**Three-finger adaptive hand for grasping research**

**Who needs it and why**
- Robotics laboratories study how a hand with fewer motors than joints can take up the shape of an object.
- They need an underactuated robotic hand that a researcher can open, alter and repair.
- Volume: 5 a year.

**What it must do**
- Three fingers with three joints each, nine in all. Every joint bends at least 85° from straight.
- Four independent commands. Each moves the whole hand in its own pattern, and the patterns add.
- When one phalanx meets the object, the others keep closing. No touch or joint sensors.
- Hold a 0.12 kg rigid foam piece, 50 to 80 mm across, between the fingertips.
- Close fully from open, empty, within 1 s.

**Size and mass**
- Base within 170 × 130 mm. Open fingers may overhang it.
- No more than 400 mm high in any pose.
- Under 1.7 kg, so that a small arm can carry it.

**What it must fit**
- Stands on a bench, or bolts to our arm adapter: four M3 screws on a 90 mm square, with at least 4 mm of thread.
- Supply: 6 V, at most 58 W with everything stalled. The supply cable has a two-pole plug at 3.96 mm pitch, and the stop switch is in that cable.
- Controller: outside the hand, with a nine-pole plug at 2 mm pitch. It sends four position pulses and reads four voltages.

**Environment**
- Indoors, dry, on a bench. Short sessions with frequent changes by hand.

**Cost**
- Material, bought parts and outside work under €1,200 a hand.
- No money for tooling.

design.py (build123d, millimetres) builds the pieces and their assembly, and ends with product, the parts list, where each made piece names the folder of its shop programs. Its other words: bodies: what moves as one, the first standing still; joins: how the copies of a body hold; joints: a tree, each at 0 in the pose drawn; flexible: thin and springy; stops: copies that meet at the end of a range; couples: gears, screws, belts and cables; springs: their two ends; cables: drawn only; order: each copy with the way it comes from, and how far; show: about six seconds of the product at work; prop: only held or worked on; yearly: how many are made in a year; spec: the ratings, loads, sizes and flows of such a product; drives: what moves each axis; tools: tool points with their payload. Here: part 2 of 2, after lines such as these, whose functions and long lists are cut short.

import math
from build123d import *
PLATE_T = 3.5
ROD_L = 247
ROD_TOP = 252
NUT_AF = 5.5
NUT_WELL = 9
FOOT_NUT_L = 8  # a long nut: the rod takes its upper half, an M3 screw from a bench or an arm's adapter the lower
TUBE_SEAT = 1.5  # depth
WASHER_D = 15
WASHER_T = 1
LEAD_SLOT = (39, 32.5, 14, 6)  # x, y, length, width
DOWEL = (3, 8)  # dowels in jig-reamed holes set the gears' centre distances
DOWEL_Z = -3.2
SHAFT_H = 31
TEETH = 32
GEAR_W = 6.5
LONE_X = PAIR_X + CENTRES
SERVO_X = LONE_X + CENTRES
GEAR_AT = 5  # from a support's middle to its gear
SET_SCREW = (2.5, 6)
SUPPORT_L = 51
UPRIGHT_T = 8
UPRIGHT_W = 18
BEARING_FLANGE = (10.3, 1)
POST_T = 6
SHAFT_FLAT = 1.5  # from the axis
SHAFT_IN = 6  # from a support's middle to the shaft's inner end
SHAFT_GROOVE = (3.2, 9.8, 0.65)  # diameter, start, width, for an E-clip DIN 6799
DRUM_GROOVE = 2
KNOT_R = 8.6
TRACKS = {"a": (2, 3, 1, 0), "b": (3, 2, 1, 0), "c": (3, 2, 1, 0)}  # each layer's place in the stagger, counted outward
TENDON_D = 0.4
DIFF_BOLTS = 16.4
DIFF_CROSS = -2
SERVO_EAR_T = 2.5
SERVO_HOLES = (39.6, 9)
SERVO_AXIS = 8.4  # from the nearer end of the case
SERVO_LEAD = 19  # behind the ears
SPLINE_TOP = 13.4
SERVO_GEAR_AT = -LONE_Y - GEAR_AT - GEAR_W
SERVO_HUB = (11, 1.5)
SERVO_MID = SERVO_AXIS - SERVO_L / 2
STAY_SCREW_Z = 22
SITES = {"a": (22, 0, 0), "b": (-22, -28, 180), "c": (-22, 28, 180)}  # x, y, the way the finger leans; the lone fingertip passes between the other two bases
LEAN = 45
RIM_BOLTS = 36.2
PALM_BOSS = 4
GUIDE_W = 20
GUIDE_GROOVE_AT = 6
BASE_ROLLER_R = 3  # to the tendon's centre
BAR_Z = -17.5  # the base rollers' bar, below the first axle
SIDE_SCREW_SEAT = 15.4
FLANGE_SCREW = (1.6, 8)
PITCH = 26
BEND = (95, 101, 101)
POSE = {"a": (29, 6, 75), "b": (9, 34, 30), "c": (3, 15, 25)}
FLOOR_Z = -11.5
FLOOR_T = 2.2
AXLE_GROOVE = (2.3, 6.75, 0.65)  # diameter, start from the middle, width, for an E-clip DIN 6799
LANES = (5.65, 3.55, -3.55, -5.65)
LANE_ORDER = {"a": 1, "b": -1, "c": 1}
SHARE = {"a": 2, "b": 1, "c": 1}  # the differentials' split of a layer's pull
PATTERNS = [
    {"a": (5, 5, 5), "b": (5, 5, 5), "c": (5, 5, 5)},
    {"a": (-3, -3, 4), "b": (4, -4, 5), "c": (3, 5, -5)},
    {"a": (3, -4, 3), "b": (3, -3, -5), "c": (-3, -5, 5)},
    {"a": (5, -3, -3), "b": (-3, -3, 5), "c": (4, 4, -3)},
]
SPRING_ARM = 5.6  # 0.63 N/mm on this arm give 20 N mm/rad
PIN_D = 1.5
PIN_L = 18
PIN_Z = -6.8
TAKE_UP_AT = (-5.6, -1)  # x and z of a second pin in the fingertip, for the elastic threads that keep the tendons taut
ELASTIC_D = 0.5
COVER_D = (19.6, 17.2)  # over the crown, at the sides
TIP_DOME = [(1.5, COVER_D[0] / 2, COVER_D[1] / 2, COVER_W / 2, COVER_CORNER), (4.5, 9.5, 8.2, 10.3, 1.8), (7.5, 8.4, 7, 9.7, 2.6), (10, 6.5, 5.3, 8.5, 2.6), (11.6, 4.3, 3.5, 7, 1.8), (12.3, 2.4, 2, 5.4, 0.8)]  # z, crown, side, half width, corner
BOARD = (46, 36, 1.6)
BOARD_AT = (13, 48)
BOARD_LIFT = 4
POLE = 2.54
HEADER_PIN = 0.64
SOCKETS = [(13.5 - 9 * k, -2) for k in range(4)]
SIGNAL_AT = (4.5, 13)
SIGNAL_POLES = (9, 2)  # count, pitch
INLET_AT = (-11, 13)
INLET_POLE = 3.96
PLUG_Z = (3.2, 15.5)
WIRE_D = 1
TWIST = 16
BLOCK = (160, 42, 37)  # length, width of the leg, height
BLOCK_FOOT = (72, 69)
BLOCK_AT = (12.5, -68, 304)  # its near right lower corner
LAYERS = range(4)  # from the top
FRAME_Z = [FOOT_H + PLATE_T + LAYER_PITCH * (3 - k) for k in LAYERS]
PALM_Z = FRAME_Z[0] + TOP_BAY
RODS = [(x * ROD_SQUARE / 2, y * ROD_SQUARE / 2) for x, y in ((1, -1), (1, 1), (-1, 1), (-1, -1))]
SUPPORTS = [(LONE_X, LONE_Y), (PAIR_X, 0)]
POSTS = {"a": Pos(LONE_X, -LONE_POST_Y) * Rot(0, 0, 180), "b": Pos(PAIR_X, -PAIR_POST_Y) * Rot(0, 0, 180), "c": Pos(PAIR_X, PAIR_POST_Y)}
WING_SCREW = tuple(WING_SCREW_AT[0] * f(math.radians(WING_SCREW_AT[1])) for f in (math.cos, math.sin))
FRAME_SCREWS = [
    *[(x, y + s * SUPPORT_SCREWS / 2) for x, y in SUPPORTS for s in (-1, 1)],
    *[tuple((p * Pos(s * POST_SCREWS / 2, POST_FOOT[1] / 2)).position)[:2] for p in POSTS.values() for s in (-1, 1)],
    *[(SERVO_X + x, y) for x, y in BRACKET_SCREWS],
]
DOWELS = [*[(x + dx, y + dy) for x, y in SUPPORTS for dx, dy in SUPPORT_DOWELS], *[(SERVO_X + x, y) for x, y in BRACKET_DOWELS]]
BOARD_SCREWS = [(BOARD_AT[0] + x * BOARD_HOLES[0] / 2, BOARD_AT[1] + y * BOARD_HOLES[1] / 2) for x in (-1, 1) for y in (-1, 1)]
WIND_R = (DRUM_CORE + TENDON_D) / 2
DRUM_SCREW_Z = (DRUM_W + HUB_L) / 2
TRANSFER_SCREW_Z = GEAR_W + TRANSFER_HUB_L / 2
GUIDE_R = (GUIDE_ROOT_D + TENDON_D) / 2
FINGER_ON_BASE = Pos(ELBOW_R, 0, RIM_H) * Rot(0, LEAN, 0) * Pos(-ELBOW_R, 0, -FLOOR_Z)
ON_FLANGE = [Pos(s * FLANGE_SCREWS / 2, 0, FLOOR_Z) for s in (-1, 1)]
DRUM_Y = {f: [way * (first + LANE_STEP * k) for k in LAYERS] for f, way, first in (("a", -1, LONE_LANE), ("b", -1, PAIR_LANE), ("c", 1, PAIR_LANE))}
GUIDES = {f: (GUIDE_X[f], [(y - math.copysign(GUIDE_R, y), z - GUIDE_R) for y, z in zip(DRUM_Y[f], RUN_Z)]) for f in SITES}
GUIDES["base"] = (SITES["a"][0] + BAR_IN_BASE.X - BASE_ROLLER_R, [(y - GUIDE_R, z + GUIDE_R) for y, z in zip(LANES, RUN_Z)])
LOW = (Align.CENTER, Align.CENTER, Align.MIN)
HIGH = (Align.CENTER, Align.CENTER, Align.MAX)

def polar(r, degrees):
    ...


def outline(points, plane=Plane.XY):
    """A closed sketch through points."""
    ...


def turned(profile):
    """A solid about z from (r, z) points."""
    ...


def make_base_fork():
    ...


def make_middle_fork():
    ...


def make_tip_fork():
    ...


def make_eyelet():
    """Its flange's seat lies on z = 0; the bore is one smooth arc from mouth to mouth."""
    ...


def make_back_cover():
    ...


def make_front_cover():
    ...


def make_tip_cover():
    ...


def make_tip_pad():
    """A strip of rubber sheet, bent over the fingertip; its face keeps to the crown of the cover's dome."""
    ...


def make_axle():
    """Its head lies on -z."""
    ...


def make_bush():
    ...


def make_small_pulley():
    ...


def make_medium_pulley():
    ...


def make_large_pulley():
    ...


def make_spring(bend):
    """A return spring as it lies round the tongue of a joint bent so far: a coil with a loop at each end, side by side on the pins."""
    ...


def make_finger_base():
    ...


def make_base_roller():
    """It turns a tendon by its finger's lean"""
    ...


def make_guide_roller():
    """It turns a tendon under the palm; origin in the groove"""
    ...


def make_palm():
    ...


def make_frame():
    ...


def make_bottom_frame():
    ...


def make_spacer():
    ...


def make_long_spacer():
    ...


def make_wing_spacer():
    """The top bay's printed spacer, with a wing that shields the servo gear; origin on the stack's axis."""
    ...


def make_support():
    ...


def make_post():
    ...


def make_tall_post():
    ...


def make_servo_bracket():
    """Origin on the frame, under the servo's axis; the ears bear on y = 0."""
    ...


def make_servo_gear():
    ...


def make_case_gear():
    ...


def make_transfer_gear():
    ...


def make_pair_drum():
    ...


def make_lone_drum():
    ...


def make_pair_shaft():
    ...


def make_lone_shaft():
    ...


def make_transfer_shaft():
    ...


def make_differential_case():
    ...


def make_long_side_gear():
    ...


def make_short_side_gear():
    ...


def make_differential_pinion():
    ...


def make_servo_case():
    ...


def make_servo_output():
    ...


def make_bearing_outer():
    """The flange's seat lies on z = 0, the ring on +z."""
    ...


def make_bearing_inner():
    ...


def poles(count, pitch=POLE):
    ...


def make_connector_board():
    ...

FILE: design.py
def make_servo_socket():
    """A keyed header at 2.54 mm, with its polarising wall on +y."""
    with BuildPart() as part:
        Box(3 * POLE, 5.8, PLUG_Z[0], align=LOW)
        with Locations((0, 2.5, 0)):
            Box(2 * POLE, 0.8, 11, align=LOW)
        with Locations(*[(x, y, -3.4) for x, y in poles(3)]):
            Box(HEADER_PIN, HEADER_PIN, 14, align=LOW)
    return part.part


def make_signal_socket():
    """A PH header: a shroud, keyed by a gap in its wall on +y."""
    count, pitch = SIGNAL_POLES
    span = (count - 1) * pitch
    with BuildPart() as part:
        with Locations((0, -0.55, 0)):
            Box(span + 3.9, 4.5, 6, align=LOW)
        with Locations((0, -0.55, 1.8)):
            Box(span + 2.9, 3.5, 6, align=LOW, mode=Mode.SUBTRACT)
            with Locations((0, 2, 0)):
                Box(span - 1, 1, 6, align=LOW, mode=Mode.SUBTRACT)
        with Locations(*[(x, y, -3.4) for x, y in poles(count, pitch)]):
            Box(0.5, 0.5, 8.6, align=LOW)
    return part.part


def make_servo_plug():
    with BuildPart() as part:
        with Locations((0, 0, PLUG_Z[0])):
            Box(3 * POLE + 0.4, 4.2, PLUG_Z[1] - PLUG_Z[0], align=LOW)
            with Locations((0, 2.5, 0)):
                with GridLocations(2 * POLE + 1.2, 0, 2, 1):
                    Box(0.8, 0.8, 7, align=LOW)  # keys
            with Locations(*poles(3)):
                Box(HEADER_PIN - 0.04, HEADER_PIN - 0.04, 8, align=LOW, mode=Mode.SUBTRACT)  # sprung contacts
    return part.part


def make_supply_socket():
    """A VH header, with the wall that its plug latches on at +y."""
    with BuildPart() as part:
        with Locations((0, -1.4, 0)):
            Box(7.86, 6.8, 3.2, align=LOW)
        with Locations((0, 2.85, 0)):
            Box(5.46, 1.7, 9.4, align=LOW)
        with Locations(*[(x, y, -3.7) for x, y in poles(2, INLET_POLE)]):
            Box(1.14, 1.14, 14.6, align=LOW)
    return part.part


def block_points():
    (length, leg, _), (deep, wide) = BLOCK, BLOCK_FOOT
    return [(0, 0), (0, length), (-wide, length), (-wide, length - deep), (-leg, length - deep), (-leg, 0)]


def make_test_block():
    with BuildPart() as part:
        extrude(outline(block_points()), BLOCK[2], dir=(0, 0, 1))
    return part.part


# ---------------------------------------------------------------- standard parts

def pan_screw(d, length, head, height, point=0.0):
    """A pan-head screw with a cross recess; point: the length of a thread-forming tip."""
    tip = [(0.1 * d, -length), (d / 2, point - length)] if point else [(0.38 * d, -length), (d / 2, 0.12 * d - length)]
    with BuildPart() as part:
        add(turned([(0, -length), *tip, (d / 2, 0), (head / 2, 0), (head / 2, height), (0, height)]))
        fillet(part.edges().group_by(Axis.Z)[-1], height / 2)
        with Locations((0, 0, height)):
            for turn in (0, 90):
                Box(head / 2, d / 5, height, rotation=(0, 0, turn), mode=Mode.SUBTRACT)
    return part.part


def make_flange_screw():
    """Countersunk, with a cross recess; the top of its head lies on z = 0."""
    d, length = FLANGE_SCREW
    with BuildPart() as part:
        add(turned([(0, -length), (0.6, -length), (d / 2, 0.2 - length), (d / 2, -1), (1.5, -0.3), (1.5, 0), (0, 0)]))
        for turn in (0, 90):
            Box(d, d / 5, 1.4, rotation=(0, 0, turn), mode=Mode.SUBTRACT)
    return part.part


def make_set_screw():
    d, length = SET_SCREW
    with BuildPart() as part:
        Cylinder(d / 2, length, align=HIGH)
        chamfer(part.edges().group_by(Axis.Z)[0], 0.3)
        with BuildSketch():
            RegularPolygon(0.65, 6, major_radius=False)
        extrude(amount=-1.5, mode=Mode.SUBTRACT)
    return part.part


def make_nut():
    with BuildPart() as part:
        with BuildSketch():
            RegularPolygon(NUT_AF / 2, 6, major_radius=False)
        extrude(amount=2.4)
        add(turned([(1.5, 0), (2.75, 0), (3.3, 0.4), (3.3, 2), (2.75, 2.4), (1.5, 2.4)]), mode=Mode.INTERSECT)
    return part.part


def make_foot_nut():
    """A hexagon standoff, tapped M3 right through."""
    with BuildPart() as part:
        Cylinder(0.59 * NUT_AF, FOOT_NUT_L, align=LOW)
        chamfer(part.edges().filter_by(GeomType.CIRCLE), 0.08 * NUT_AF)
        with BuildSketch():
            RegularPolygon(NUT_AF / 2, 6, major_radius=False, rotation=30)
        extrude(amount=FOOT_NUT_L, mode=Mode.INTERSECT)
        Hole(1.5)
    return part.part


def ring(bore, outside, height):
    return turned([(bore / 2, 0), (outside / 2, 0), (outside / 2, height), (bore / 2, height)])


def rod(d, low, high):
    c = d / 10
    return turned([(0, low), (d / 2 - c, low), (d / 2, low + c), (d / 2, high - c), (d / 2 - c, high), (0, high)])


def e_clip(groove, outside):
    """Its mouth opens to +x."""
    with BuildPart() as part:
        with BuildSketch():
            Circle(outside / 2)
            Circle(groove / 2, mode=Mode.SUBTRACT)
            Rectangle(outside, 0.84 * groove, align=(Align.MIN, Align.CENTER), mode=Mode.SUBTRACT)
        extrude(amount=0.6)
    return part.part


# ---------------------------------------------------------------- places

def site(f):
    x, y, turn = SITES[f]
    return Pos(x, y, PALM_Z) * Rot(0, 0, turn)


def link(f, j):
    """Fork j of finger f, 0 at the base."""
    return link(f, j - 1) * Rot(0, -POSE[f][j - 1], 0) * Pos(0, 0, PITCH) if j else site(f) * FINGER_ON_BASE


def across(f, j, y=0.0, way=1, x=0.0, z=0.0):
    """On a fork, with z along the axle."""
    return link(f, j) * Pos(x, y, z) * Rot(-90 * way, 0, 0)


def on_frame(k):
    return Pos(0, 0, FRAME_Z[k])


def on_shaft(k, x, y, way=1):
    """At shaft height in layer k, with z along the shaft and x up."""
    return Plane((x, y, FRAME_Z[k] + SHAFT_H), x_dir=(0, 0, 1), z_dir=(0, way, 0)).location


def output(k, name, at=0.0):
    """Along an output of a differential, from the middle of its support."""
    (x, y), way = OUTPUTS[name]
    return on_shaft(k, x, y + way * at, way)


def case(k, n):
    return on_shaft(k, *SUPPORTS[n]) * Rot(0, 0, 180 / TEETH)


def servo(k):
    return on_shaft(k, SERVO_X, 0, -1)


def drum_place(k, f):
    (x, _), way = OUTPUTS[f]
    return on_shaft(k, x, DRUM_Y[f][TRACKS[f][k]], -way if f == "a" and TRACKS[f][k] > 1 else way)  # the two outer lone drums have their hubs inward


def wheel(k, name):
    """The drum or gear on an output, and how far along it the set screw lies."""
    return (on_shaft(k, LONE_X, GEAR_AT), TRANSFER_SCREW_Z) if name == "r" else (drum_place(k, name), DRUM_SCREW_Z)


def bearing(k, name, outboard):
    if outboard and name == "r":
        return output(k, name, SUPPORT_L / 2 - BEARING_FLANGE[1]) * Rot(180, 0, 0)
    if outboard:
        return on_frame(k) * POSTS[name] * Pos(0, POST_T, SHAFT_H) * Rot(90, 0, 0)
    return output(k, name, SUPPORT_L / 2 - UPRIGHT_T)


def on_board(x=0.0, y=0.0, z=BOARD[2]):
    return Pos(BOARD_AT[0] + x, BOARD_AT[1] + y, FRAME_Z[-1] + BOARD_LIFT + z)


def lane(f, k):
    return LANE_ORDER[f] * LANES[TRACKS[f][k]]


OUTPUTS = {"a": (SUPPORTS[0], -1), "r": (SUPPORTS[0], 1), "b": (SUPPORTS[1], -1), "c": (SUPPORTS[1], 1)}  # r drives the second differential
HINGES = [(f, j) for f in SITES for j in range(3)]
FORKS = [(f, j) for f in SITES for j in range(4)]
PULLEYS = {r: [(f, j, k) for f, j in HINGES for k in LAYERS if abs(PATTERNS[k][f][j]) == r] for r in (3, 4, 5)}
BEARINGS = [(name, outboard) for outboard in (False, True) for name in OUTPUTS]
GUIDE_PLACES = [Pos(x, y, PALM_Z + z) * Rot(0, 90, 0) for x, pins in GUIDES.values() for y, z in pins]
FINGER_PINS = [*[(f, j, SPRING_ARM, PIN_Z) for f, j in FORKS], *[(f, 3, *TAKE_UP_AT) for f in SITES]]
SPACERS = [(k, n) for k in LAYERS[1:] for n in range(4)]
UNDER = Rot(180, 0, 0)

if __name__ == "__main__":
    frame_plate, support, bracket, low_post, tall_post = make_frame(), make_support(), make_servo_bracket(), make_post(), make_tall_post()
    short_tube, long_tube, elbow, guide_roller, base_roller = make_spacer(), make_long_spacer(), make_finger_base(), make_guide_roller(), make_base_roller()
    base_fork, middle_fork, tip_fork, eyelet = make_base_fork(), make_middle_fork(), make_tip_fork(), make_eyelet()
    back_cover, front_cover, tip_cover, tip_pad = make_back_cover(), make_front_cover(), make_tip_cover(), make_tip_pad()
    axle, bush, small, medium, large = make_axle(), make_bush(), make_small_pulley(), make_medium_pulley(), make_large_pulley()
    servo_case, servo_output, servo_gear, case_gear, transfer_gear = make_servo_case(), make_servo_output(), make_servo_gear(), make_case_gear(), make_transfer_gear()
    diff_case, long_side, short_side, pinion = make_differential_case(), make_long_side_gear(), make_short_side_gear(), make_differential_pinion()
    pair_shaft, lone_shaft, transfer_shaft, pair_drum, lone_drum = make_pair_shaft(), make_lone_shaft(), make_transfer_shaft(), make_pair_drum(), make_lone_drum()
    outer_ring, inner_ring, servo_socket, servo_plug = make_bearing_outer(), make_bearing_inner(), make_servo_socket(), make_servo_plug()
    frame_screw, board_screw, small_screw = pan_screw(2.9, 9.5, 5.5, 2.4, 2.3), pan_screw(2.9, 13, 5.5, 2.4, 2.3), pan_screw(2.2, 9.5, 4.2, 1.8, 1.8)
    stay_screw = pan_screw(2.9, 25, 5.5, 2.4, 2.3)
    case_screw, rim_screw, side_screw, horn_screw = pan_screw(2, 12, 4, 1.6), pan_screw(2, 10, 4, 1.6), pan_screw(2, 6, 4, 1.6), pan_screw(3, 10, 5.6, 2.4)
    set_screw, flange_screw, top_nut, foot_nut, tie_rod = make_set_screw(), make_flange_screw(), make_nut(), make_foot_nut(), rod(3, -ROD_L, 0)
    spring_pin, guide_bar, guide_pin, dowel = rod(PIN_D, 0, PIN_L), rod(PIN_D, -PIN_L / 2, PIN_L / 2), rod(PIN_D, 0, GUIDE_W), rod(DOWEL[0], 0, DOWEL[1])
    wide_washer, washer, sleeve = ring(3.2, WASHER_D, WASHER_T), ring(3.2, 7, 0.5), ring(3.2, 6, BOARD_LIFT)
    axle_clip, shaft_clip = e_clip(AXLE_GROOVE[0], 6), e_clip(SHAFT_GROOVE[0], 7)
    assembly = Compound(children=[
        on_frame(3) * make_bottom_frame(),  # Bottom frame-1
        on_frame(2) * frame_plate,  # Blue frame-1
        on_frame(1) * frame_plate,  # Orange frame-1
        on_frame(0) * frame_plate,  # Red frame-1
        Pos(0, 0, PALM_Z) * make_palm(),  # Palm-1
        *[on_frame(k) * Pos(*RODS[n], -TUBE_SEAT) * short_tube for k, n in SPACERS],  # Spacer
        *[on_frame(0) * Pos(x, y, -TUBE_SEAT) * long_tube for x, y in RODS[1:]],  # Long spacer
        on_frame(0) * make_wing_spacer(),  # Wing spacer-1
        on_frame(0) * Pos(*WING_SCREW, -PLATE_T) * UNDER * frame_screw,  # Wing screw-1
        *[Pos(x, y, ROD_TOP) * tie_rod for x, y in RODS],  # Tie rod
        *[Pos(x, y, PALM_Z) * wide_washer for x, y in RODS],  # Wide washer
        *[Pos(x, y, NUT_WELL) * UNDER * washer for x, y in RODS],  # Foot washer
        *[Pos(x, y, PALM_Z + WASHER_T) * top_nut for x, y in RODS],  # Top nut
        *[Pos(x, y, NUT_WELL - 0.5) * UNDER * foot_nut for x, y in RODS],  # Foot nut
        *[on_frame(0) * Pos(x, y) * support for x, y in SUPPORTS],  # Red support
        *[on_frame(1) * Pos(x, y) * support for x, y in SUPPORTS],  # Orange support
        *[on_frame(2) * Pos(x, y) * support for x, y in SUPPORTS],  # Blue support
        *[on_frame(3) * Pos(x, y) * support for x, y in SUPPORTS],  # Yellow support
        on_frame(0) * Pos(SERVO_X, 0) * bracket,  # Red bracket-1
        on_frame(1) * Pos(SERVO_X, 0) * bracket,  # Orange bracket-1
        on_frame(2) * Pos(SERVO_X, 0) * bracket,  # Blue bracket-1
        on_frame(3) * Pos(SERVO_X, 0) * bracket,  # Yellow bracket-1
        *[on_frame(0) * place * tall_post for place in POSTS.values()],  # Tall post
        *[on_frame(k) * place * low_post for k in LAYERS[1:] for place in POSTS.values()],  # Post
        *[on_frame(k) * Pos(x, y, -PLATE_T) * UNDER * frame_screw for k in LAYERS for x, y in FRAME_SCREWS],  # Frame screw
        *[on_frame(k) * Pos(LONE_X - UPRIGHT_W / 2, 0, STAY_SCREW_Z) * Rot(0, -90, 0) * stay_screw for k in LAYERS],  # Stay screw
        *[on_frame(k) * Pos(x, y, DOWEL_Z) * dowel for k in LAYERS for x, y in DOWELS],  # Dowel
        *[servo(k) * servo_case for k in LAYERS],  # Servo case
        *[servo(k) * servo_output for k in LAYERS],  # Servo output
        *[servo(k) * Pos(SERVO_MID, 0, SERVO_EAR_T) * hole * small_screw for k in LAYERS for hole in GridLocations(*SERVO_HOLES, 2, 2)],  # Ear screw
        *[servo(k) * Pos(0, 0, SERVO_GEAR_AT) * servo_gear for k in LAYERS],  # Servo gear
        *[servo(k) * Pos(0, 0, SERVO_GEAR_AT + GEAR_W + SERVO_HUB[1]) * horn_screw for k in LAYERS],  # Servo gear screw
        *[case(k, n) * diff_case for k in LAYERS for n in (0, 1)],  # Differential case
        *[output(k, name) * long_side for k in LAYERS for name in "rc"],  # Long side gear
        *[output(k, name) * short_side for k in LAYERS for name in "ab"],  # Short side gear
        *[case(k, n) * Pos(0, 0, DIFF_CROSS) * Rot(0, 90 * s, 0) * pinion for k in LAYERS for n in (0, 1) for s in (-1, 1)],  # Differential pinion
        *[case(k, n) * Pos(0, 0, GEAR_AT) * case_gear for k in LAYERS for n in (0, 1)],  # Case gear
        *[case(k, n) * Pos(0, 0, GEAR_AT + GEAR_W) * hole * case_screw for k in LAYERS for n in (0, 1) for hole in PolarLocations(DIFF_BOLTS / 2, 4)],  # Case screw
        *[output(k, "a", SHAFT_IN) * lone_shaft for k in LAYERS],  # Lone shaft
        *[output(k, "r", SHAFT_IN) * transfer_shaft for k in LAYERS],  # Transfer shaft
        *[output(k, f, SHAFT_IN) * pair_shaft for k in LAYERS for f in "bc"],  # Pair shaft
        *[output(k, name, SHAFT_IN + SHAFT_GROOVE[1] + 0.05) * Rot(0, 0, 180) * shaft_clip for k in LAYERS for name in OUTPUTS],  # Shaft clip
        *[bearing(k, *which) * outer_ring for k in LAYERS for which in BEARINGS],  # Bearing outer ring
        *[bearing(k, *which) * inner_ring for k in LAYERS for which in BEARINGS],  # Bearing inner ring
        *[wheel(k, "r")[0] * transfer_gear for k in LAYERS],  # Transfer gear
        *[drum_place(k, "a") * lone_drum for k in LAYERS],  # Lone drum
        *[drum_place(k, f) * pair_drum for k in LAYERS for f in "bc"],  # Pair drum
        *[wheel(k, name)[0] * Pos(SHAFT_FLAT + SET_SCREW[1], 0, wheel(k, name)[1]) * Rot(0, 90, 0) * set_screw for k in LAYERS for name in OUTPUTS],  # Set screw
        *[place * Pos(0, 0, -GUIDE_GROOVE_AT) * guide_pin for place in GUIDE_PLACES],  # Guide pin
        *[place * guide_roller for place in GUIDE_PLACES],  # Guide roller
        *[site(f) * elbow for f in SITES],  # Finger base
        *[site(f) * Pos(0, 0, -PLATE_T - PALM_BOSS) * hole * UNDER * rim_screw for f in SITES for hole in PolarLocations(RIM_BOLTS / 2, 4)],  # Rim screw
        *[across(f, 0, x=BASE_ROLLER_R, z=BAR_Z) * guide_bar for f in SITES],  # Guide bar
        *[across(f, 0, y, 1, BASE_ROLLER_R, BAR_Z) * base_roller for f in SITES for y in LANES],  # Base roller
        *[across(f, 0, s * SIDE_SCREW_SEAT, s, BASE_ROLLER_R, BAR_Z) * side_screw for f in SITES for s in (-1, 1)],  # Side screw
        *[link(f, 0) * place * flange_screw for f in SITES for place in ON_FLANGE],  # Flange screw
        *[link(f, 0) * base_fork for f in SITES],  # Base fork
        *[link(f, j) * middle_fork for f in SITES for j in (1, 2)],  # Middle fork
        *[link(f, 3) * tip_fork for f in SITES],  # Tip fork
        *[link(f, j) * Pos(0, y, FLOOR_Z + FLOOR_T) * eyelet for f, j in FORKS for y in LANES],  # Eyelet
        *[link(f, j) * back_cover for f, j in HINGES],  # Back cover
        *[link(f, j) * Rot(0, 0, 180) * front_cover for f, j in HINGES],  # Front cover
        *[link(f, 3) * Rot(0, 0, turn) * tip_cover for f in SITES for turn in (0, 180)],  # Tip cover
        *[link(f, 3) * Rot(0, 0, turn) * tip_pad for f in SITES for turn in (0, 180)],  # Tip pad
        *[across(f, j) * axle for f, j in HINGES],  # Axle
        *[across(f, j, s * AXLE_GROOVE[1], s) * Rot(0, 0, 180) * axle_clip for f, j in HINGES for s in (-1, 1)],  # Axle clip
        *[across(f, j) * bush for f, j in HINGES],  # Bush
        *[across(f, j, lane(f, k)) * small for f, j, k in PULLEYS[3]],  # Small pulley
        *[across(f, j, lane(f, k)) * medium for f, j, k in PULLEYS[4]],  # Medium pulley
        *[across(f, j, lane(f, k)) * large for f, j, k in PULLEYS[5]],  # Large pulley
        *[across(f, j, -PIN_L / 2, 1, x, z) * spring_pin for f, j, x, z in FINGER_PINS],  # Spring pin
        link("a", 0) * make_spring(POSE["a"][0]),  # Spring a1-1
        link("a", 1) * make_spring(POSE["a"][1]),  # Spring a2-1
        link("a", 2) * make_spring(POSE["a"][2]),  # Spring a3-1
        link("b", 0) * make_spring(POSE["b"][0]),  # Spring b1-1
        link("b", 1) * make_spring(POSE["b"][1]),  # Spring b2-1
        link("b", 2) * make_spring(POSE["b"][2]),  # Spring b3-1
        link("c", 0) * make_spring(POSE["c"][0]),  # Spring c1-1
        link("c", 1) * make_spring(POSE["c"][1]),  # Spring c2-1
        link("c", 2) * make_spring(POSE["c"][2]),  # Spring c3-1
        on_board(z=0) * make_connector_board(),  # Connector board-1
        *[Pos(x, y, FRAME_Z[-1]) * sleeve for x, y in BOARD_SCREWS],  # Board spacer
        *[Pos(x, y, on_board().position.Z) * board_screw for x, y in BOARD_SCREWS],  # Board screw
        *[on_board(x, y) * servo_socket for x, y in SOCKETS],  # Servo socket
        *[on_board(x, y) * servo_plug for x, y in SOCKETS],  # Servo plug
        on_board(*SIGNAL_AT) * make_signal_socket(),  # Signal socket-1
        on_board(*INLET_AT) * make_supply_socket(),  # Supply socket-1
        Pos(BLOCK_AT) * make_test_block(),  # Test block-1
    ])


# ---------------------------------------------------------------- the product

COLOURS = ["Red", "Orange", "Blue", "Yellow"]
PLASTIC = {"Red": "#c8323c plastic", "Orange": "#d9741e plastic", "Blue": "#2b8fd6 plastic", "Yellow": "#dcdc32 plastic"}
BLACK, GREY = "#161618 plastic", "#3c4048 plastic"
SERVO = "hobby servo mini 40 g, digital, steel gears, 270 deg, 6 V 2.4 A, 1.5 N m"
DIFFERENTIAL = "bevel differential gearbox, model-car unit 21 x 31"
BEARING = "flanged ball bearing F684ZZ 4 x 9 x 4"
PIN = "hardened dowel pin 1.5 m6 x {}, steel, DIN 6325"
STALL, STALL_AMPS, SERVO_SPEED = 1.5, 2.4, 330  # N m, A, degrees a second; the servo bears a third of its stall torque for good
SERVO_TRAVEL = 270  # closing every joint takes 240 degrees of it; the rest takes up knot errors and creep, which the differentials share out
PAY_OUT = 15  # of the first servo's travel, beyond straight fingers
# At the rated 0.5 N m the lone tendon pulls 40 N and the other two 20 N each. Four fifths of that reach the first joints, and each side
# presses the block with 2.2 N, where 1.5 N hold the payload at a friction of 0.4. Closing the empty hand against its springs takes 0.3 N m.
# The acetal teeth bear 19 MPa at their roots at the rated torque and 57 at stall, under their yield of 65; the second mesh bears half of that.
PAYLOAD = 0.12
PRELOAD = 8  # degrees: the return springs' pull at straight, as a bend


def copies(name, group=0, size=1):
    """The names in that group of a piece's copies, size to a group."""
    return [f"{name}-{group * size + n + 1}" for n in range(size)]


def one(name, index=0):
    return f"{name}-{index + 1}"


def xyz(place):
    return [round(v, 3) for v in (place.position if isinstance(place, Location) else place)]


def way(place, x=0.0, y=0.0, z=0.0):
    """A move, given in a place's own axes."""
    return xyz((place * Pos(x, y, z)).position - place.position)


def put(names, direction=None, travel=30):
    step = {"put": [names] if isinstance(names, str) else names}
    return {**step, "from": list(direction), "travel": travel} if direction else step


def led(names, *path):
    return {**put(names), "path": list(path)}


def group(name, steps):
    return {"group": name, "steps": steps}


def phalanx(f, j):
    return f"phalanx {f}{j}" if j else "frame"


def fork_name(f, j):
    n = list(SITES).index(f)
    return one("Base fork", n) if j == 0 else one("Tip fork", n) if j == 3 else one("Middle fork", 2 * n + j - 1)


def cover_names(f, j):
    """Back, then front."""
    return copies("Tip cover", list(SITES).index(f), 2) if j == 3 else [one(side, HINGES.index((f, j))) for side in ("Back cover", "Front cover")]


def pulley_name(f, j, k):
    r = abs(PATTERNS[k][f][j])
    return one({3: "Small pulley", 4: "Medium pulley", 5: "Large pulley"}[r], PULLEYS[r].index((f, j, k)))


def spring_name(f, j):
    return f"Spring {f}{j + 1}-1"


def rings(k, name, outboard=False):
    return [one(part, len(BEARINGS) * k + BEARINGS.index((name, outboard))) for part in ("Bearing outer ring", "Bearing inner ring")]


def post_name(k, f):
    n = list(POSTS).index(f)
    return one("Post", 3 * (k - 1) + n) if k else one("Tall post", n)


def on_output(k, name):
    """Side gear, shaft, clip, drum or gear, and set screw."""
    n, pair = list(OUTPUTS).index(name), 2 * k + (name == "c")
    kind = {"a": ("Lone shaft", "Lone drum"), "r": ("Transfer shaft", "Transfer gear")}.get(name, ("Pair shaft", "Pair drum"))
    stock, carried = (one(piece, k if name in "ar" else pair) for piece in kind)
    return one("Long side gear" if name in "rc" else "Short side gear", 2 * k + n // 2), stock, one("Shaft clip", 4 * k + n), carried, one("Set screw", 4 * k + n)


def output_turn(k, name):
    """Turns of an output for one turn of its servo while the fingers move freely; when one stops on the work, the differentials pass its share on."""
    pull = {f: SHARE[f] * sum(r * r for r in PATTERNS[k][f]) for f in SITES}
    pull["r"] = (pull["b"] + pull["c"]) / 2
    return 2 * pull[name] / (pull["a"] + pull["r"])


def servo_angle(k, bends):
    """Where servo k holds its three tendons taut at those bends of the nine joints: the differentials add the tendons' lengths, each by its share."""
    drawn_in = sum(SHARE[f] * PATTERNS[k][f][j] * (bends[f][j] - POSE[f][j]) for f, j in HINGES)
    return drawn_in / sum(SHARE.values()) / WIND_R


def free_hand(*pulls):
    """The bends at which the springs balance those pulls of the four layers, each in degrees for a millimetre of pulley radius."""
    return {f: [max(0, SHARE[f] * sum(pull * row[f][j] for pull, row in zip(pulls, PATTERNS)) - PRELOAD) for j in range(3)] for f in SITES}


def posture(bends):
    """The nine joints at those bends, and the four servos where the tendons then have them."""
    return {**{f"{f}{j + 1}": round(bends[f][j] - POSE[f][j], 1) for f, j in HINGES}, **{f"synergy {k + 1}": round(servo_angle(k, bends), 1) for k in LAYERS}}


def hinge(name, on, place, direction, **more):
    return {"name": name, "type": "hinge", "on": on, "moves": name, "at": xyz(place), "axis": direction, **more}


bodies, joints, stops, joins, couples, drives, springs, order = {"frame": ["Bottom frame-1"]}, [], [], [], [], [], [], []
UP, DOWN, NEAR, FAR = (0, 0, 1), (0, 0, -1), (0, -1, 0), (0, 1, 0)

for k in reversed(LAYERS):
    n, colour = k + 1, COLOURS[k]
    motor, unit, gear = f"synergy {n}", copies("Servo case", k) + copies("Servo output", k), one("Servo gear", k)
    bodies[motor] = [unit[1], gear, one("Servo gear screw", k)]
    start = round(servo_angle(k, free_hand())) - (SERVO_TRAVEL / 2 if k else PAY_OUT)  # with the fingers straight, the other servos stand in mid travel
    joints.append(hinge(motor, "frame", servo(k), NEAR, range=[start, start + SERVO_TRAVEL]))
    joins.append([gear, unit[1], "press"])
    drives.append({"joint": motor, "by": unit, "rated": round(STALL / 3, 2), "peak": STALL, "speed": SERVO_SPEED})
    steps, lines = [put("Bottom frame-1" if k == 3 else f"{colour} frame-1")], []
    for m, names in enumerate(("ar", "bc")):
        d, stand = 2 * k + m, one(f"{colour} support", m)
        carrier, shell, ring_gear, pinions = f"differential {n}.{m + 1}", one("Differential case", d), one("Case gear", d), copies("Differential pinion", d, 2)
        bodies[carrier] = [shell, ring_gear, *pinions, *copies("Case screw", d, 4)]  # the pinions also turn on their cross pin
        joints.append(hinge(carrier, "frame", case(k, m), NEAR if m else FAR))
        couples.append({"follows": carrier, "drive": f"transfer {n}" if m else motor, "ratio": 1, "between": [ring_gear, one("Transfer gear", k) if m else gear]})
        dowels = copies("Dowel", 3 * k + m, 2)
        joins += [[name, stand, "press"] for name in dowels]
        line = [put(stand), put(dowels, DOWN, 10), *[led(rings(k, name), [0, -4 * OUTPUTS[name][1], 0], [0, 0, 30]) for name in names]]
        line += [group(carrier, [put([shell, *pinions, *[on_output(k, name)[0] for name in names]]), put(ring_gear, FAR, 15), put(copies("Case screw", d, 4), FAR, 15)]), put(f"@{carrier}", UP)]
        for name in names:
            side, stock, clip, carried, grub = on_output(k, name)
            body, out = f"transfer {n}" if name == "r" else f"drum {n}{name}", (0, OUTPUTS[name][1], 0)
            outer, inner = rings(k, name, True)
            bodies[body] = [side, stock, clip, carried, grub, rings(k, name)[1], inner]
            joints.append(hinge(body, "frame", output(k, name, SUPPORT_L / 2), NEAR if m else FAR))
            couples.append({"follows": body, "drive": carrier, "ratio": round(output_turn(k, name) / (output_turn(k, "r") if m else 1), 3), "between": [side, shell], "unit": True})
            joins += [[rings(k, name)[0], stand, "press"], [outer, stand if name == "r" else post_name(k, name), "press"], [clip, stock, "snap"]]
            if name == "r":
                line.append(put([outer, inner], out, 10))
            line += [put(stock, out, 50), put(clip, UP, 15)]
            if name != "r":
                line += [put(carried, out), put(grub, UP, 15), group(f"post {n}{name}", [put(post_name(k, name)), put([outer, inner], out, 10)]), put(f"@post {n}{name}", out, 15)]
        lines.append([group(f"shaft line {n}.{m + 1}", line), put(f"@shaft line {n}.{m + 1}", UP, 50)])
    dowels = copies("Dowel", 3 * k + 2, 2)
    joins += [[name, f"{colour} bracket-1", "press"] for name in dowels]
    steps += [*lines[0], group(f"motor {n}", [put(f"{colour} bracket-1"), put(dowels, DOWN, 10), put(unit, NEAR), put(copies("Ear screw", k, 4), NEAR, 15)]), put(f"@motor {n}", UP, 50)]
    steps += [put(one("Stay screw", k), (-1, 0, 0)), *lines[1]]  # the second differential covers this screw's head
    steps += [put(copies("Frame screw", k, len(FRAME_SCREWS)), DOWN, 20), led(gear, [0, -10, 0], [0, 0, 40]), put(one("Servo gear screw", k), NEAR, 15)]
    steps += [put(one("Transfer gear", k), FAR, 15), put(on_output(k, "r")[4], UP, 15)]
    if k == 3:
        plugged = [*copies("Servo socket", 0, 4), "Signal socket-1", "Supply socket-1"]
        joins += [[name, "Connector board-1", "solder"] for name in plugged] + [[one("Servo plug", i), one("Servo socket", i), "press"] for i in LAYERS]
        order += [*steps, put(copies("Board spacer", 0, 4), UP), group("board", [put("Connector board-1"), put(plugged, UP, 10)]), put("@board", UP), put(copies("Board screw", 0, 4), UP), put(copies("Servo plug", 0, 4), UP, 12)]
        order += [put(copies("Tie rod", 0, 4), UP, 60), put(copies("Foot washer", 0, 4), DOWN, 15), put(copies("Foot nut", 0, 4), DOWN, 15)]  # all else is lowered over the rods
    else:
        if k == 0:
            steps += [put("Wing spacer-1", UP, 60), put("Wing screw-1", DOWN, 20)]
        order += [put(copies("Spacer", k, 4), UP, ROD_L), group(f"layer {n}", steps), put(f"@layer {n}", UP, ROD_L)]

steps = [put("Palm-1")]

for i, f in enumerate(SITES):
    build = [put(one("Finger base", i)), *[put(name, way(link(f, 0), z=1), 12) for name in copies("Base roller", i, 4)], put(one("Guide bar", i), FAR)]
    build += [put(name, way(link(f, 0), y=s), 10) for name, s in zip(copies("Side screw", i, 2), (-1, 1))]
    for j in range(4):
        here, n = link(f, j), FORKS.index((f, j))
        piece, eyelets = fork_name(f, j), copies("Eyelet", n, 4)
        parts, fitted = [piece, *eyelets, one("Spring pin", n), *cover_names(f, j)], [put(piece), *[put(name, way(here, z=1), 20) for name in eyelets]]
        joins += [[name, piece, "snap"] for name in cover_names(f, j)] + [[name, piece, "glue"] for name in eyelets]
        if j == 3:
            parts.append(one("Spring pin", len(FORKS) + i))
            fitted.append(put(parts[-1], FAR, 22))
            parts += copies("Tip pad", i, 2)
            joins += [[pad, name, "glue"] for pad, name in zip(copies("Tip pad", i, 2), cover_names(f, j))]
        if j:
            h, wheels = HINGES.index((f, j - 1)), sorted(LAYERS, key=lambda k: abs(lane(f, k)))
            parts += [one("Bush", h), *[pulley_name(f, j - 1, k) for k in LAYERS]]
            joins.append([one("Bush", h), piece, "press"])
            fitted += [put(one("Bush", h), way(here, y=-1), 14), *[put(pulley_name(f, j - 1, k), way(here, y=math.copysign(1, lane(f, k))), 8) for k in wheels]]
            fixed = [put(one("Axle", h), way(here, y=-1), 22), put(copies("Axle clip", h, 2), way(link(f, j - 1), x=1), 15)]
        else:
            fixed = [put(copies("Flange screw", i, 2), way(here, z=1), 12)]
        build += [group(f"fork {f}{j}", fitted), put(f"@fork {f}{j}", way(here, z=1), 20), *fixed, put(cover_names(f, j)[1], way(here, x=-1), 12)]
        if j < 3:
            h, name, ends = HINGES.index((f, j)), f"{f}{j + 1}", [-POSE[f][j], BEND[j] - POSE[f][j]]
            parts += [one("Axle", h), *copies("Axle clip", h, 2), spring_name(f, j)]
            joins += [[one("Axle", h), piece, "press"], *[[clip, one("Axle", h), "snap"] for clip in copies("Axle clip", h, 2)]]
            others_straight = {f"{f}{m + 1}": -POSE[f][m] for m in range(3) if m != j}
            joints.append({**hinge(name, phalanx(f, j), here, way(here, y=-1), range=ends, after=others_straight), "moves": phalanx(f, j + 1)})
            stops += [{"joint": name, "at": at, "between": [fork_name(f, j + 1), piece]} for at in ends]
            springs.append({"copy": spring_name(f, j), "from": [phalanx(f, j), xyz(here * Pos(SPRING_ARM, 0, PIN_Z))], "to": [phalanx(f, j + 1), xyz(link(f, j + 1) * Pos(SPRING_ARM, 0, PIN_Z))]})
        bodies.setdefault(phalanx(f, j), []).extend(parts)
    build += [put(spring_name(f, j), way(link(f, j) * Rot(0, -POSE[f][j] / 2, 0), x=1), 15) for j in range(3)]
    build.append(put(copies("Spring pin", i, 4), FAR, 22))
    build += [put(cover_names(f, j)[0], way(link(f, j), x=1), 12) for j in range(4)]
    build += [put(name, way(link(f, 3), x=s), 12) for name, s in zip(copies("Tip pad", i, 2), (1, -1))]
    steps += [group(f"finger {f}", build), put(f"@finger {f}", UP, 15), put(copies("Rim screw", i, 4), DOWN)]
for n in range(len(GUIDES)):
    joins += [[pin, "Palm-1", "glue"] for pin in copies("Guide pin", n, 4)]
    steps += [put(copies("Guide roller", n, 4), DOWN), put(copies("Guide pin", n, 4), (-1, 0, 0), 22)]
order += [put(copies("Long spacer", 0, 3), UP, ROD_L), group("hand", steps), put("@hand", UP)]
order += [*[led(one(name, n), [0, 0, 12], [0, y, 0]) for n, (_, y) in enumerate(RODS) for name in ("Wide washer", "Top nut")], put("Test block-1", UP, 60)]
bodies["block"] = ["Test block-1"]
joints.append({"name": "block", "type": "slide", "on": "frame", "moves": "block", "at": list(BLOCK_AT), "axis": UP, "range": [0, 70], "loose": True})


def wrap(body, place, r, start, end, drift=(0, 0), step=75):
    """A cord's points round a place's y axis, from one angle to another; drift: its y at both ends."""
    steps, sense = math.ceil(abs(end - start) / step), math.copysign(1, end - start)
    points = []
    for n in range(steps + 1):
        angle, y = start + (end - start) * n / steps, drift[0] + (drift[1] - drift[0]) * n / steps
        (x, z), (dx, dz) = polar(r, angle), polar(sense, angle + 90)
        points.append([body, xyz(place * Pos(x, y, z)), way(place, x=dx, z=dz)])
    return points


def slope(run, rise):
    """Degrees off the upright."""
    return math.degrees(math.atan2(run, rise))


def tendon(k, f):
    """From its knot on the drum, up through the windows, over the rollers, once round a pulley at each joint, to the pin in the fingertip."""
    lone, y, track = f == "a", lane(f, k), TRACKS[f][k]
    reel, roller = Pos(OUTPUTS[f][0][0], DRUM_Y[f][track], FRAME_Z[k] + SHAFT_H), link(f, 0) * Pos(BASE_ROLLER_R, y, BAR_Z)
    guide = lambda name: Pos(GUIDES[name][0], GUIDES[name][1][track][0], PALM_Z + GUIDES[name][1][track][1]) * Rot(0, 0, -90 if name == "c" else 90)
    knot, rise, onward = way(drum_place(k, f), z=DRUM_GROOVE / 2 - TENDON_D)[1], guide(f).position - reel.position, roller.position - guide(f).position
    slant = slope(rise.X - (WIND_R if lone else -WIND_R), rise.Z)
    turns = [wrap("frame", reel, WIND_R, -90, (360 if lone else -540) - slant, (knot, 0), step=45)]
    turns[0][0][:2] = f"drum {k + 1}{f}", xyz(reel * Pos(0, knot, -KNOT_R))
    if lone:
        turns += [wrap("frame", guide(f), GUIDE_R, 180, 90), wrap("frame", guide("base"), GUIDE_R, -90, 0)]
    else:
        turns.append(wrap("frame", guide(f), GUIDE_R, 180, 180 - slope(abs(onward.Y) + GUIDE_R, onward.Z)))
    turns.append(wrap("frame", roller, BASE_ROLLER_R, 180 + LEAN + (0 if lone else slope(onward.X + BASE_ROLLER_R, onward.Z)), 180))
    for before, after in zip(turns, turns[1:]):
        before[-1][2] = after[0][2] = xyz((Vector(after[0][1]) - Vector(before[-1][1])).normalized())
    points = [point for turn in turns for point in turn]
    hole = FLOOR_Z + FLOOR_T / 2
    for j in range(4):
        here = link(f, j) * Pos(0, y, 0)
        points.append([phalanx(f, j), xyz(here * Pos(0, 0, hole)), way(here, z=1)])
        if j < 3:
            r, side = abs(PATTERNS[k][f][j]), math.copysign(1, PATTERNS[k][f][j])
            enter, leave = (math.degrees(math.acos(r / reach)) for reach in (-hole, PITCH + hole))
            start, end = -90 - side * enter, POSE[f][j] - 90 - side * (540 - leave)
            loop = wrap(phalanx(f, j), here, r, start, end, (-TENDON_D / 2, TENDON_D / 2))
            points += [[phalanx(f, j + (n >= len(loop) / 2)), *point[1:]] for n, point in enumerate(loop)]
    points += [[phalanx(f, 3), xyz(here * Pos(x, 0, z)), way(here, x=dx, z=dz)] for x, z, dx, dz in ((0.8, -7.6, 0.6, 0.8), (SPRING_ARM, PIN_Z + (PIN_D + TENDON_D) / 2, 1, 0))]
    return {"d": TENDON_D, "finish": "#e8d0d4 plastic", "through": points}


def take_up(k, f):
    """An elastic thread from the fingertip's spring pin, over its second pin, to an eye round the tendon's end. A loaded tendon runs straight;
    an idle one is drawn aside with 0.2 N, which takes up 12 mm and keeps it in every groove"""
    body, here, r = phalanx(f, 3), link(f, 3) * Pos(0, lane(f, k) + ELASTIC_D, 0), (PIN_D + ELASTIC_D) / 2
    points = wrap(body, here * Pos(SPRING_ARM, 0, PIN_Z), r, 0, 62) + wrap(body, here * Pos(TAKE_UP_AT[0], 0, TAKE_UP_AT[1]), r, 62, 237)
    points.append([body, xyz(here * Pos(2, 0, PIN_Z)), way(here, x=0.84, z=-0.54)])
    return {"d": ELASTIC_D, "finish": "white rubber", "through": points}


def servo_lead(k):
    """Three twisted wires from the servo's back, down through the frames' slots to their plug."""
    (slot_x, slot_y, _, _), z = LEAD_SLOT, FRAME_Z[k] + SHAFT_H + SERVO_AXIS
    plug = on_board(*SOCKETS[k], BOARD[2] + PLUG_Z[1]).position
    fall, level, rise = slot_x + 3 * (1.5 - k), plug.Z + 9 + 4 * k, z + 5
    corners = [(SERVO_X, SERVO_LEAD, z), (SERVO_X, SERVO_LEAD, rise), (SERVO_X, SERVO_LEAD + 9, rise)]
    corners += [(fall, slot_y, rise), (fall, slot_y, level), (plug.X, plug.Y, level)] if k < 3 else [(plug.X, plug.Y, rise)]
    path = FilletPolyline([*corners, tuple(plug + Vector(0, 0, 3))], radius=4).wire()
    count, normal, stations = round(4 * path.length / TWIST), Vector(1, 0, 0), []
    for n in range(count + 1):
        along = path % (n / count)
        normal = (normal - along * normal.dot(along)).normalized()
        stations.append((path @ (n / count), along, normal))
    wires = []
    for m, colour in enumerate(("orange", "red", "brown")):
        points = []
        for n, (at, along, normal) in enumerate(stations):
            out = normal.rotate(Axis((0, 0, 0), along), 90 * n + 120 * m) * 0.6 * WIRE_D
            points.append(["frame", xyz(at + out), xyz((along + along.cross(out) * 2 * math.pi / TWIST).normalized())])
        points[-1] = ["frame", xyz(plug + Vector(POLE * (m - 1), 0, 0)), DOWN]
        wires.append({"d": WIRE_D, "finish": f"{colour} plastic", "through": points})
    return wires


# Supply: one rail of 6 V from an outside 10 A supply: 3.2 A with all four servos at their rating, 9.6 A for the moment of a start. The latching stop
# button breaks its plus lead ahead of the keyed supply socket, and so cuts all four drives. On the connector board: a slow 5 A fuse, 470 uF, then
# for each servo a resettable fuse that holds 1 A and trips at 2 A, under its stall current, and a 50 milliohm shunt in its return.
# Each servo has its own driver and potentiometer inside, and one twisted lead (brown 0 V, red 6 V, orange pulse; 0.25 mm2) to its keyed plug.
# The signal socket brings in the outside controller's ground and four pulses, through 220 ohm each, and takes out the four shunts' voltages, through 1 k.
# The controller winds a servo in only until it draws 0.8 A, its rated torque. It parks the idle ones 55 degrees slack, half of what the elastic
# threads take up, and pays one out further if it draws current; so no layer holds another back. There is no brake or fan.
cables = [*[cord(k, f) for cord in (tendon, take_up) for k in LAYERS for f in SITES], *[wire for k in LAYERS for wire in servo_lead(k)]]


def made(folder, material, finish):
    return {"folder": folder, "material": material, "finish": finish}


def tapped(d, pitch, start, end):
    return {"male": False, "d": d, "pitch": pitch, "from": list(start), "to": list(end)}


def plastics_screw(head, d, length, finish, grams):
    """A blunt-ended screw that forms its own thread."""
    thread = {"male": True, "d": d, "pitch": -0.4 * d, "from": [0, 0, -1], "to": [0, 0, -length]}
    return {"bought": f"thread-forming screw for plastics {d} x {length}, {head}, cross recess", "material": "steel", "finish": finish, "grams": grams, "threads": [thread]}


product = {
    "name": "Three-finger underactuated hand with four adaptive synergies",
    "yearly": 5,
    "pieces": {
        **{name: made(name.lower().replace(" ", "_"), "ABS", PLASTIC["Yellow"]) for name in ("Palm", "Bottom frame", "Base fork", "Middle fork", "Tip fork")},
        **{name: made(name.lower().replace(" ", "_"), "ABS", BLACK) for name in ("Back cover", "Front cover", "Tip cover", "Finger base")},
        **{f"{c} frame": made("frame", "ABS", PLASTIC[c]) for c in COLOURS[:3]},
        **{f"{c} support": made("support", "ABS", PLASTIC[c]) for c in COLOURS},
        **{f"{c} bracket": made("servo_bracket", "ABS", PLASTIC[c]) for c in COLOURS},
        "Post": made("post", "ABS", GREY),
        "Tall post": made("tall_post", "ABS", PLASTIC["Red"]),
        "Wing spacer": made("wing_spacer", "ABS", "#2c2c30 plastic"),
        **{name: made(name.lower().replace(" ", "_"), "aluminium 6061-T6", "aluminium") for name in ("Spacer", "Long spacer")},
        **{name: made(name.lower().replace(" ", "_"), "stainless steel 303", "stainless steel") for name in ("Lone shaft", "Transfer shaft", "Pair shaft")},
        "Axle": made("axle", "stainless steel 420", "stainless steel"),
        **{name: made(name.lower().replace(" ", "_"), "brass C360", "brass") for name in ("Bush", "Base roller", "Guide roller")},
        **{name: made(name.lower().replace(" ", "_"), "acetal (POM)", "white plastic") for name in ("Small pulley", "Medium pulley", "Large pulley", "Servo gear", "Case gear", "Transfer gear", "Lone drum", "Pair drum")},
        "Tip pad": made("tip_pad", "natural rubber", "#3c4048 rubber"),
        "Connector board": made("connector_board", "FR4", "green plastic"),
        # The block is no part of the hand; the laboratory may cut it from foam itself
        "Test block": {"bought": "L-shaped test block, rigid foam", "material": "foam", "finish": "white plastic", "grams": 10, "prop": True},
        "Servo case": {"bought": SERVO, "material": "PA6-GF30", "finish": BLACK, "grams": 39},
        "Servo output": {"bought": SERVO, "material": "steel", "finish": "steel", "grams": 1, "threads": [tapped(3, 0.5, (0, 0, SPLINE_TOP), (0, 0, SPLINE_TOP - 6.5))]},
        "Differential case": {"bought": DIFFERENTIAL, "material": "PA6-GF30", "finish": BLACK, "grams": 6, "threads": [tapped(2, 0.4, (*polar(DIFF_BOLTS / 2, 90 * n), GEAR_AT), (*polar(DIFF_BOLTS / 2, 90 * n), GEAR_AT - 6.5)) for n in range(4)]},
        "Long side gear": {"bought": DIFFERENTIAL, "material": "sintered steel", "finish": "steel", "grams": 3.9},
        "Short side gear": {"bought": DIFFERENTIAL, "material": "sintered steel", "finish": "steel", "grams": 2.8},
        "Differential pinion": {"bought": DIFFERENTIAL, "material": "sintered steel", "finish": "steel", "grams": 0.4},
        "Bearing outer ring": {"bought": BEARING, "material": "bearing steel 100Cr6", "finish": "steel", "grams": 0.7},
        "Bearing inner ring": {"bought": BEARING, "material": "bearing steel 100Cr6", "finish": "steel", "grams": 0.3},
        **{spring_name(f, j)[:-2]: {"bought": "extension spring 0.45 x 2.8, free length 26.7, 0.63 N/mm", "material": "spring steel", "finish": "blackened steel", "grams": 0.5, "flexible": True} for f, j in HINGES},
        **{name: {"bought": PIN.format(length), "material": "bearing steel 100Cr6", "finish": "steel", "grams": grams} for name, length, grams in (("Spring pin", PIN_L, 0.25), ("Guide bar", PIN_L, 0.25), ("Guide pin", GUIDE_W, 0.28))},
        "Dowel": {"bought": "ISO2338 3x8"},
        "Eyelet": {"bought": "flanged thread-guide eyelet 1.5 x 2.5, bore 0.6, polished alumina", "material": "ceramic", "finish": "white plastic", "grams": 0.02},
        "Axle clip": {"bought": "DIN6799 2.3"},
        "Shaft clip": {"bought": "DIN6799 3.2"},
        "Tie rod": {"bought": f"ROD M3x{ROD_L}"},
        "Wide washer": {"bought": "penny washer M3, 15 x 1", "material": "steel", "finish": "zinc steel", "grams": 1.3},
        "Foot washer": {"bought": "ISO7089 M3"},
        "Top nut": {"bought": "ISO4032 M3"},
        "Foot nut": {"bought": "hexagon standoff M3 x 8, female-female, 5.5 across flats, brass", "material": "brass", "finish": "brass", "grams": 1.41, "threads": [tapped(3, 0.5, (0, 0, z), (0, 0, FOOT_NUT_L / 2)) for z in (0, FOOT_NUT_L)]},
        "Frame screw": {"bought": "TAPPING 2.9x9.5"},
        "Stay screw": {"bought": "TAPPING 2.9x25"},
        "Wing screw": {"bought": "TAPPING 2.9x9.5"},
        "Board screw": {"bought": "TAPPING 2.9x13"},
        "Ear screw": {"bought": "TAPPING 2.2x9.5"},
        "Rim screw": plastics_screw("pan head", 2, 10, "zinc steel", 0.3),
        "Case screw": {"bought": "ISO7045 M2x12"},
        "Side screw": plastics_screw("pan head", 2, 6, "zinc steel", 0.22),
        "Flange screw": plastics_screw("countersunk", *FLANGE_SCREW, "blackened steel", 0.12),
        "Servo gear screw": {"bought": "ISO7045 M3x10"},
        "Set screw": {"bought": "ISO4026 M2.5x6"},
        "Board spacer": {"bought": "round spacer M3 x 4, bore 3.2, outside 6, nylon", "material": "PA6", "finish": "white plastic", "grams": 0.1},
        "Servo socket": {"bought": "keyed header, 3 poles, 2.54 mm, 4 A", "material": "PA6", "finish": "white plastic", "grams": 0.3},
        "Signal socket": {"bought": "keyed header B9B-PH-K, 9 poles, 2 mm, 2 A", "material": "PA6", "finish": "white plastic", "grams": 0.5},
        "Servo plug": {"bought": "keyed crimp plug, 3 poles, 2.54 mm, 4 A", "material": "PA6", "finish": BLACK, "grams": 0.5},
        "Supply socket": {"bought": "keyed and latched header B2P-VH, 2 poles, 3.96 mm, 10 A", "material": "PA6", "finish": "white plastic", "grams": 0.6},
    },
    "bodies": bodies,
    "joins": joins,
    "joints": joints,
    "stops": stops,
    "couples": couples,
    "drives": drives,
    "springs": springs,
    "cables": cables,
    "order": order,
    "tools": [{"on": fork_name(f, 3), "at": xyz(link(f, 3) * Pos(-COVER_D[0] / 2, 0, TIP_DOME[0][0])), "payload_kg": PAYLOAD / 3} for f in SITES],
    "show": [
        {"move": {**posture(free_hand()), "block": 70}, "seconds": 1},
        {"move": posture(free_hand(6.4)), "seconds": 1},
        {"move": posture(free_hand(4.8, 3)), "seconds": 0.7},
        {"move": posture(free_hand(4.8, 0, 3)), "seconds": 0.7},
        {"move": posture(free_hand(4.8, 0, 0, 3)), "seconds": 0.7},
        {"move": posture(free_hand()), "seconds": 0.7},
        {"move": {"block": 0}, "seconds": 0.6},
        {"move": posture(POSE), "seconds": 1.1},
    ],
    "spec": {"grams": 1300, "volts": 6, "watts": 58},
}
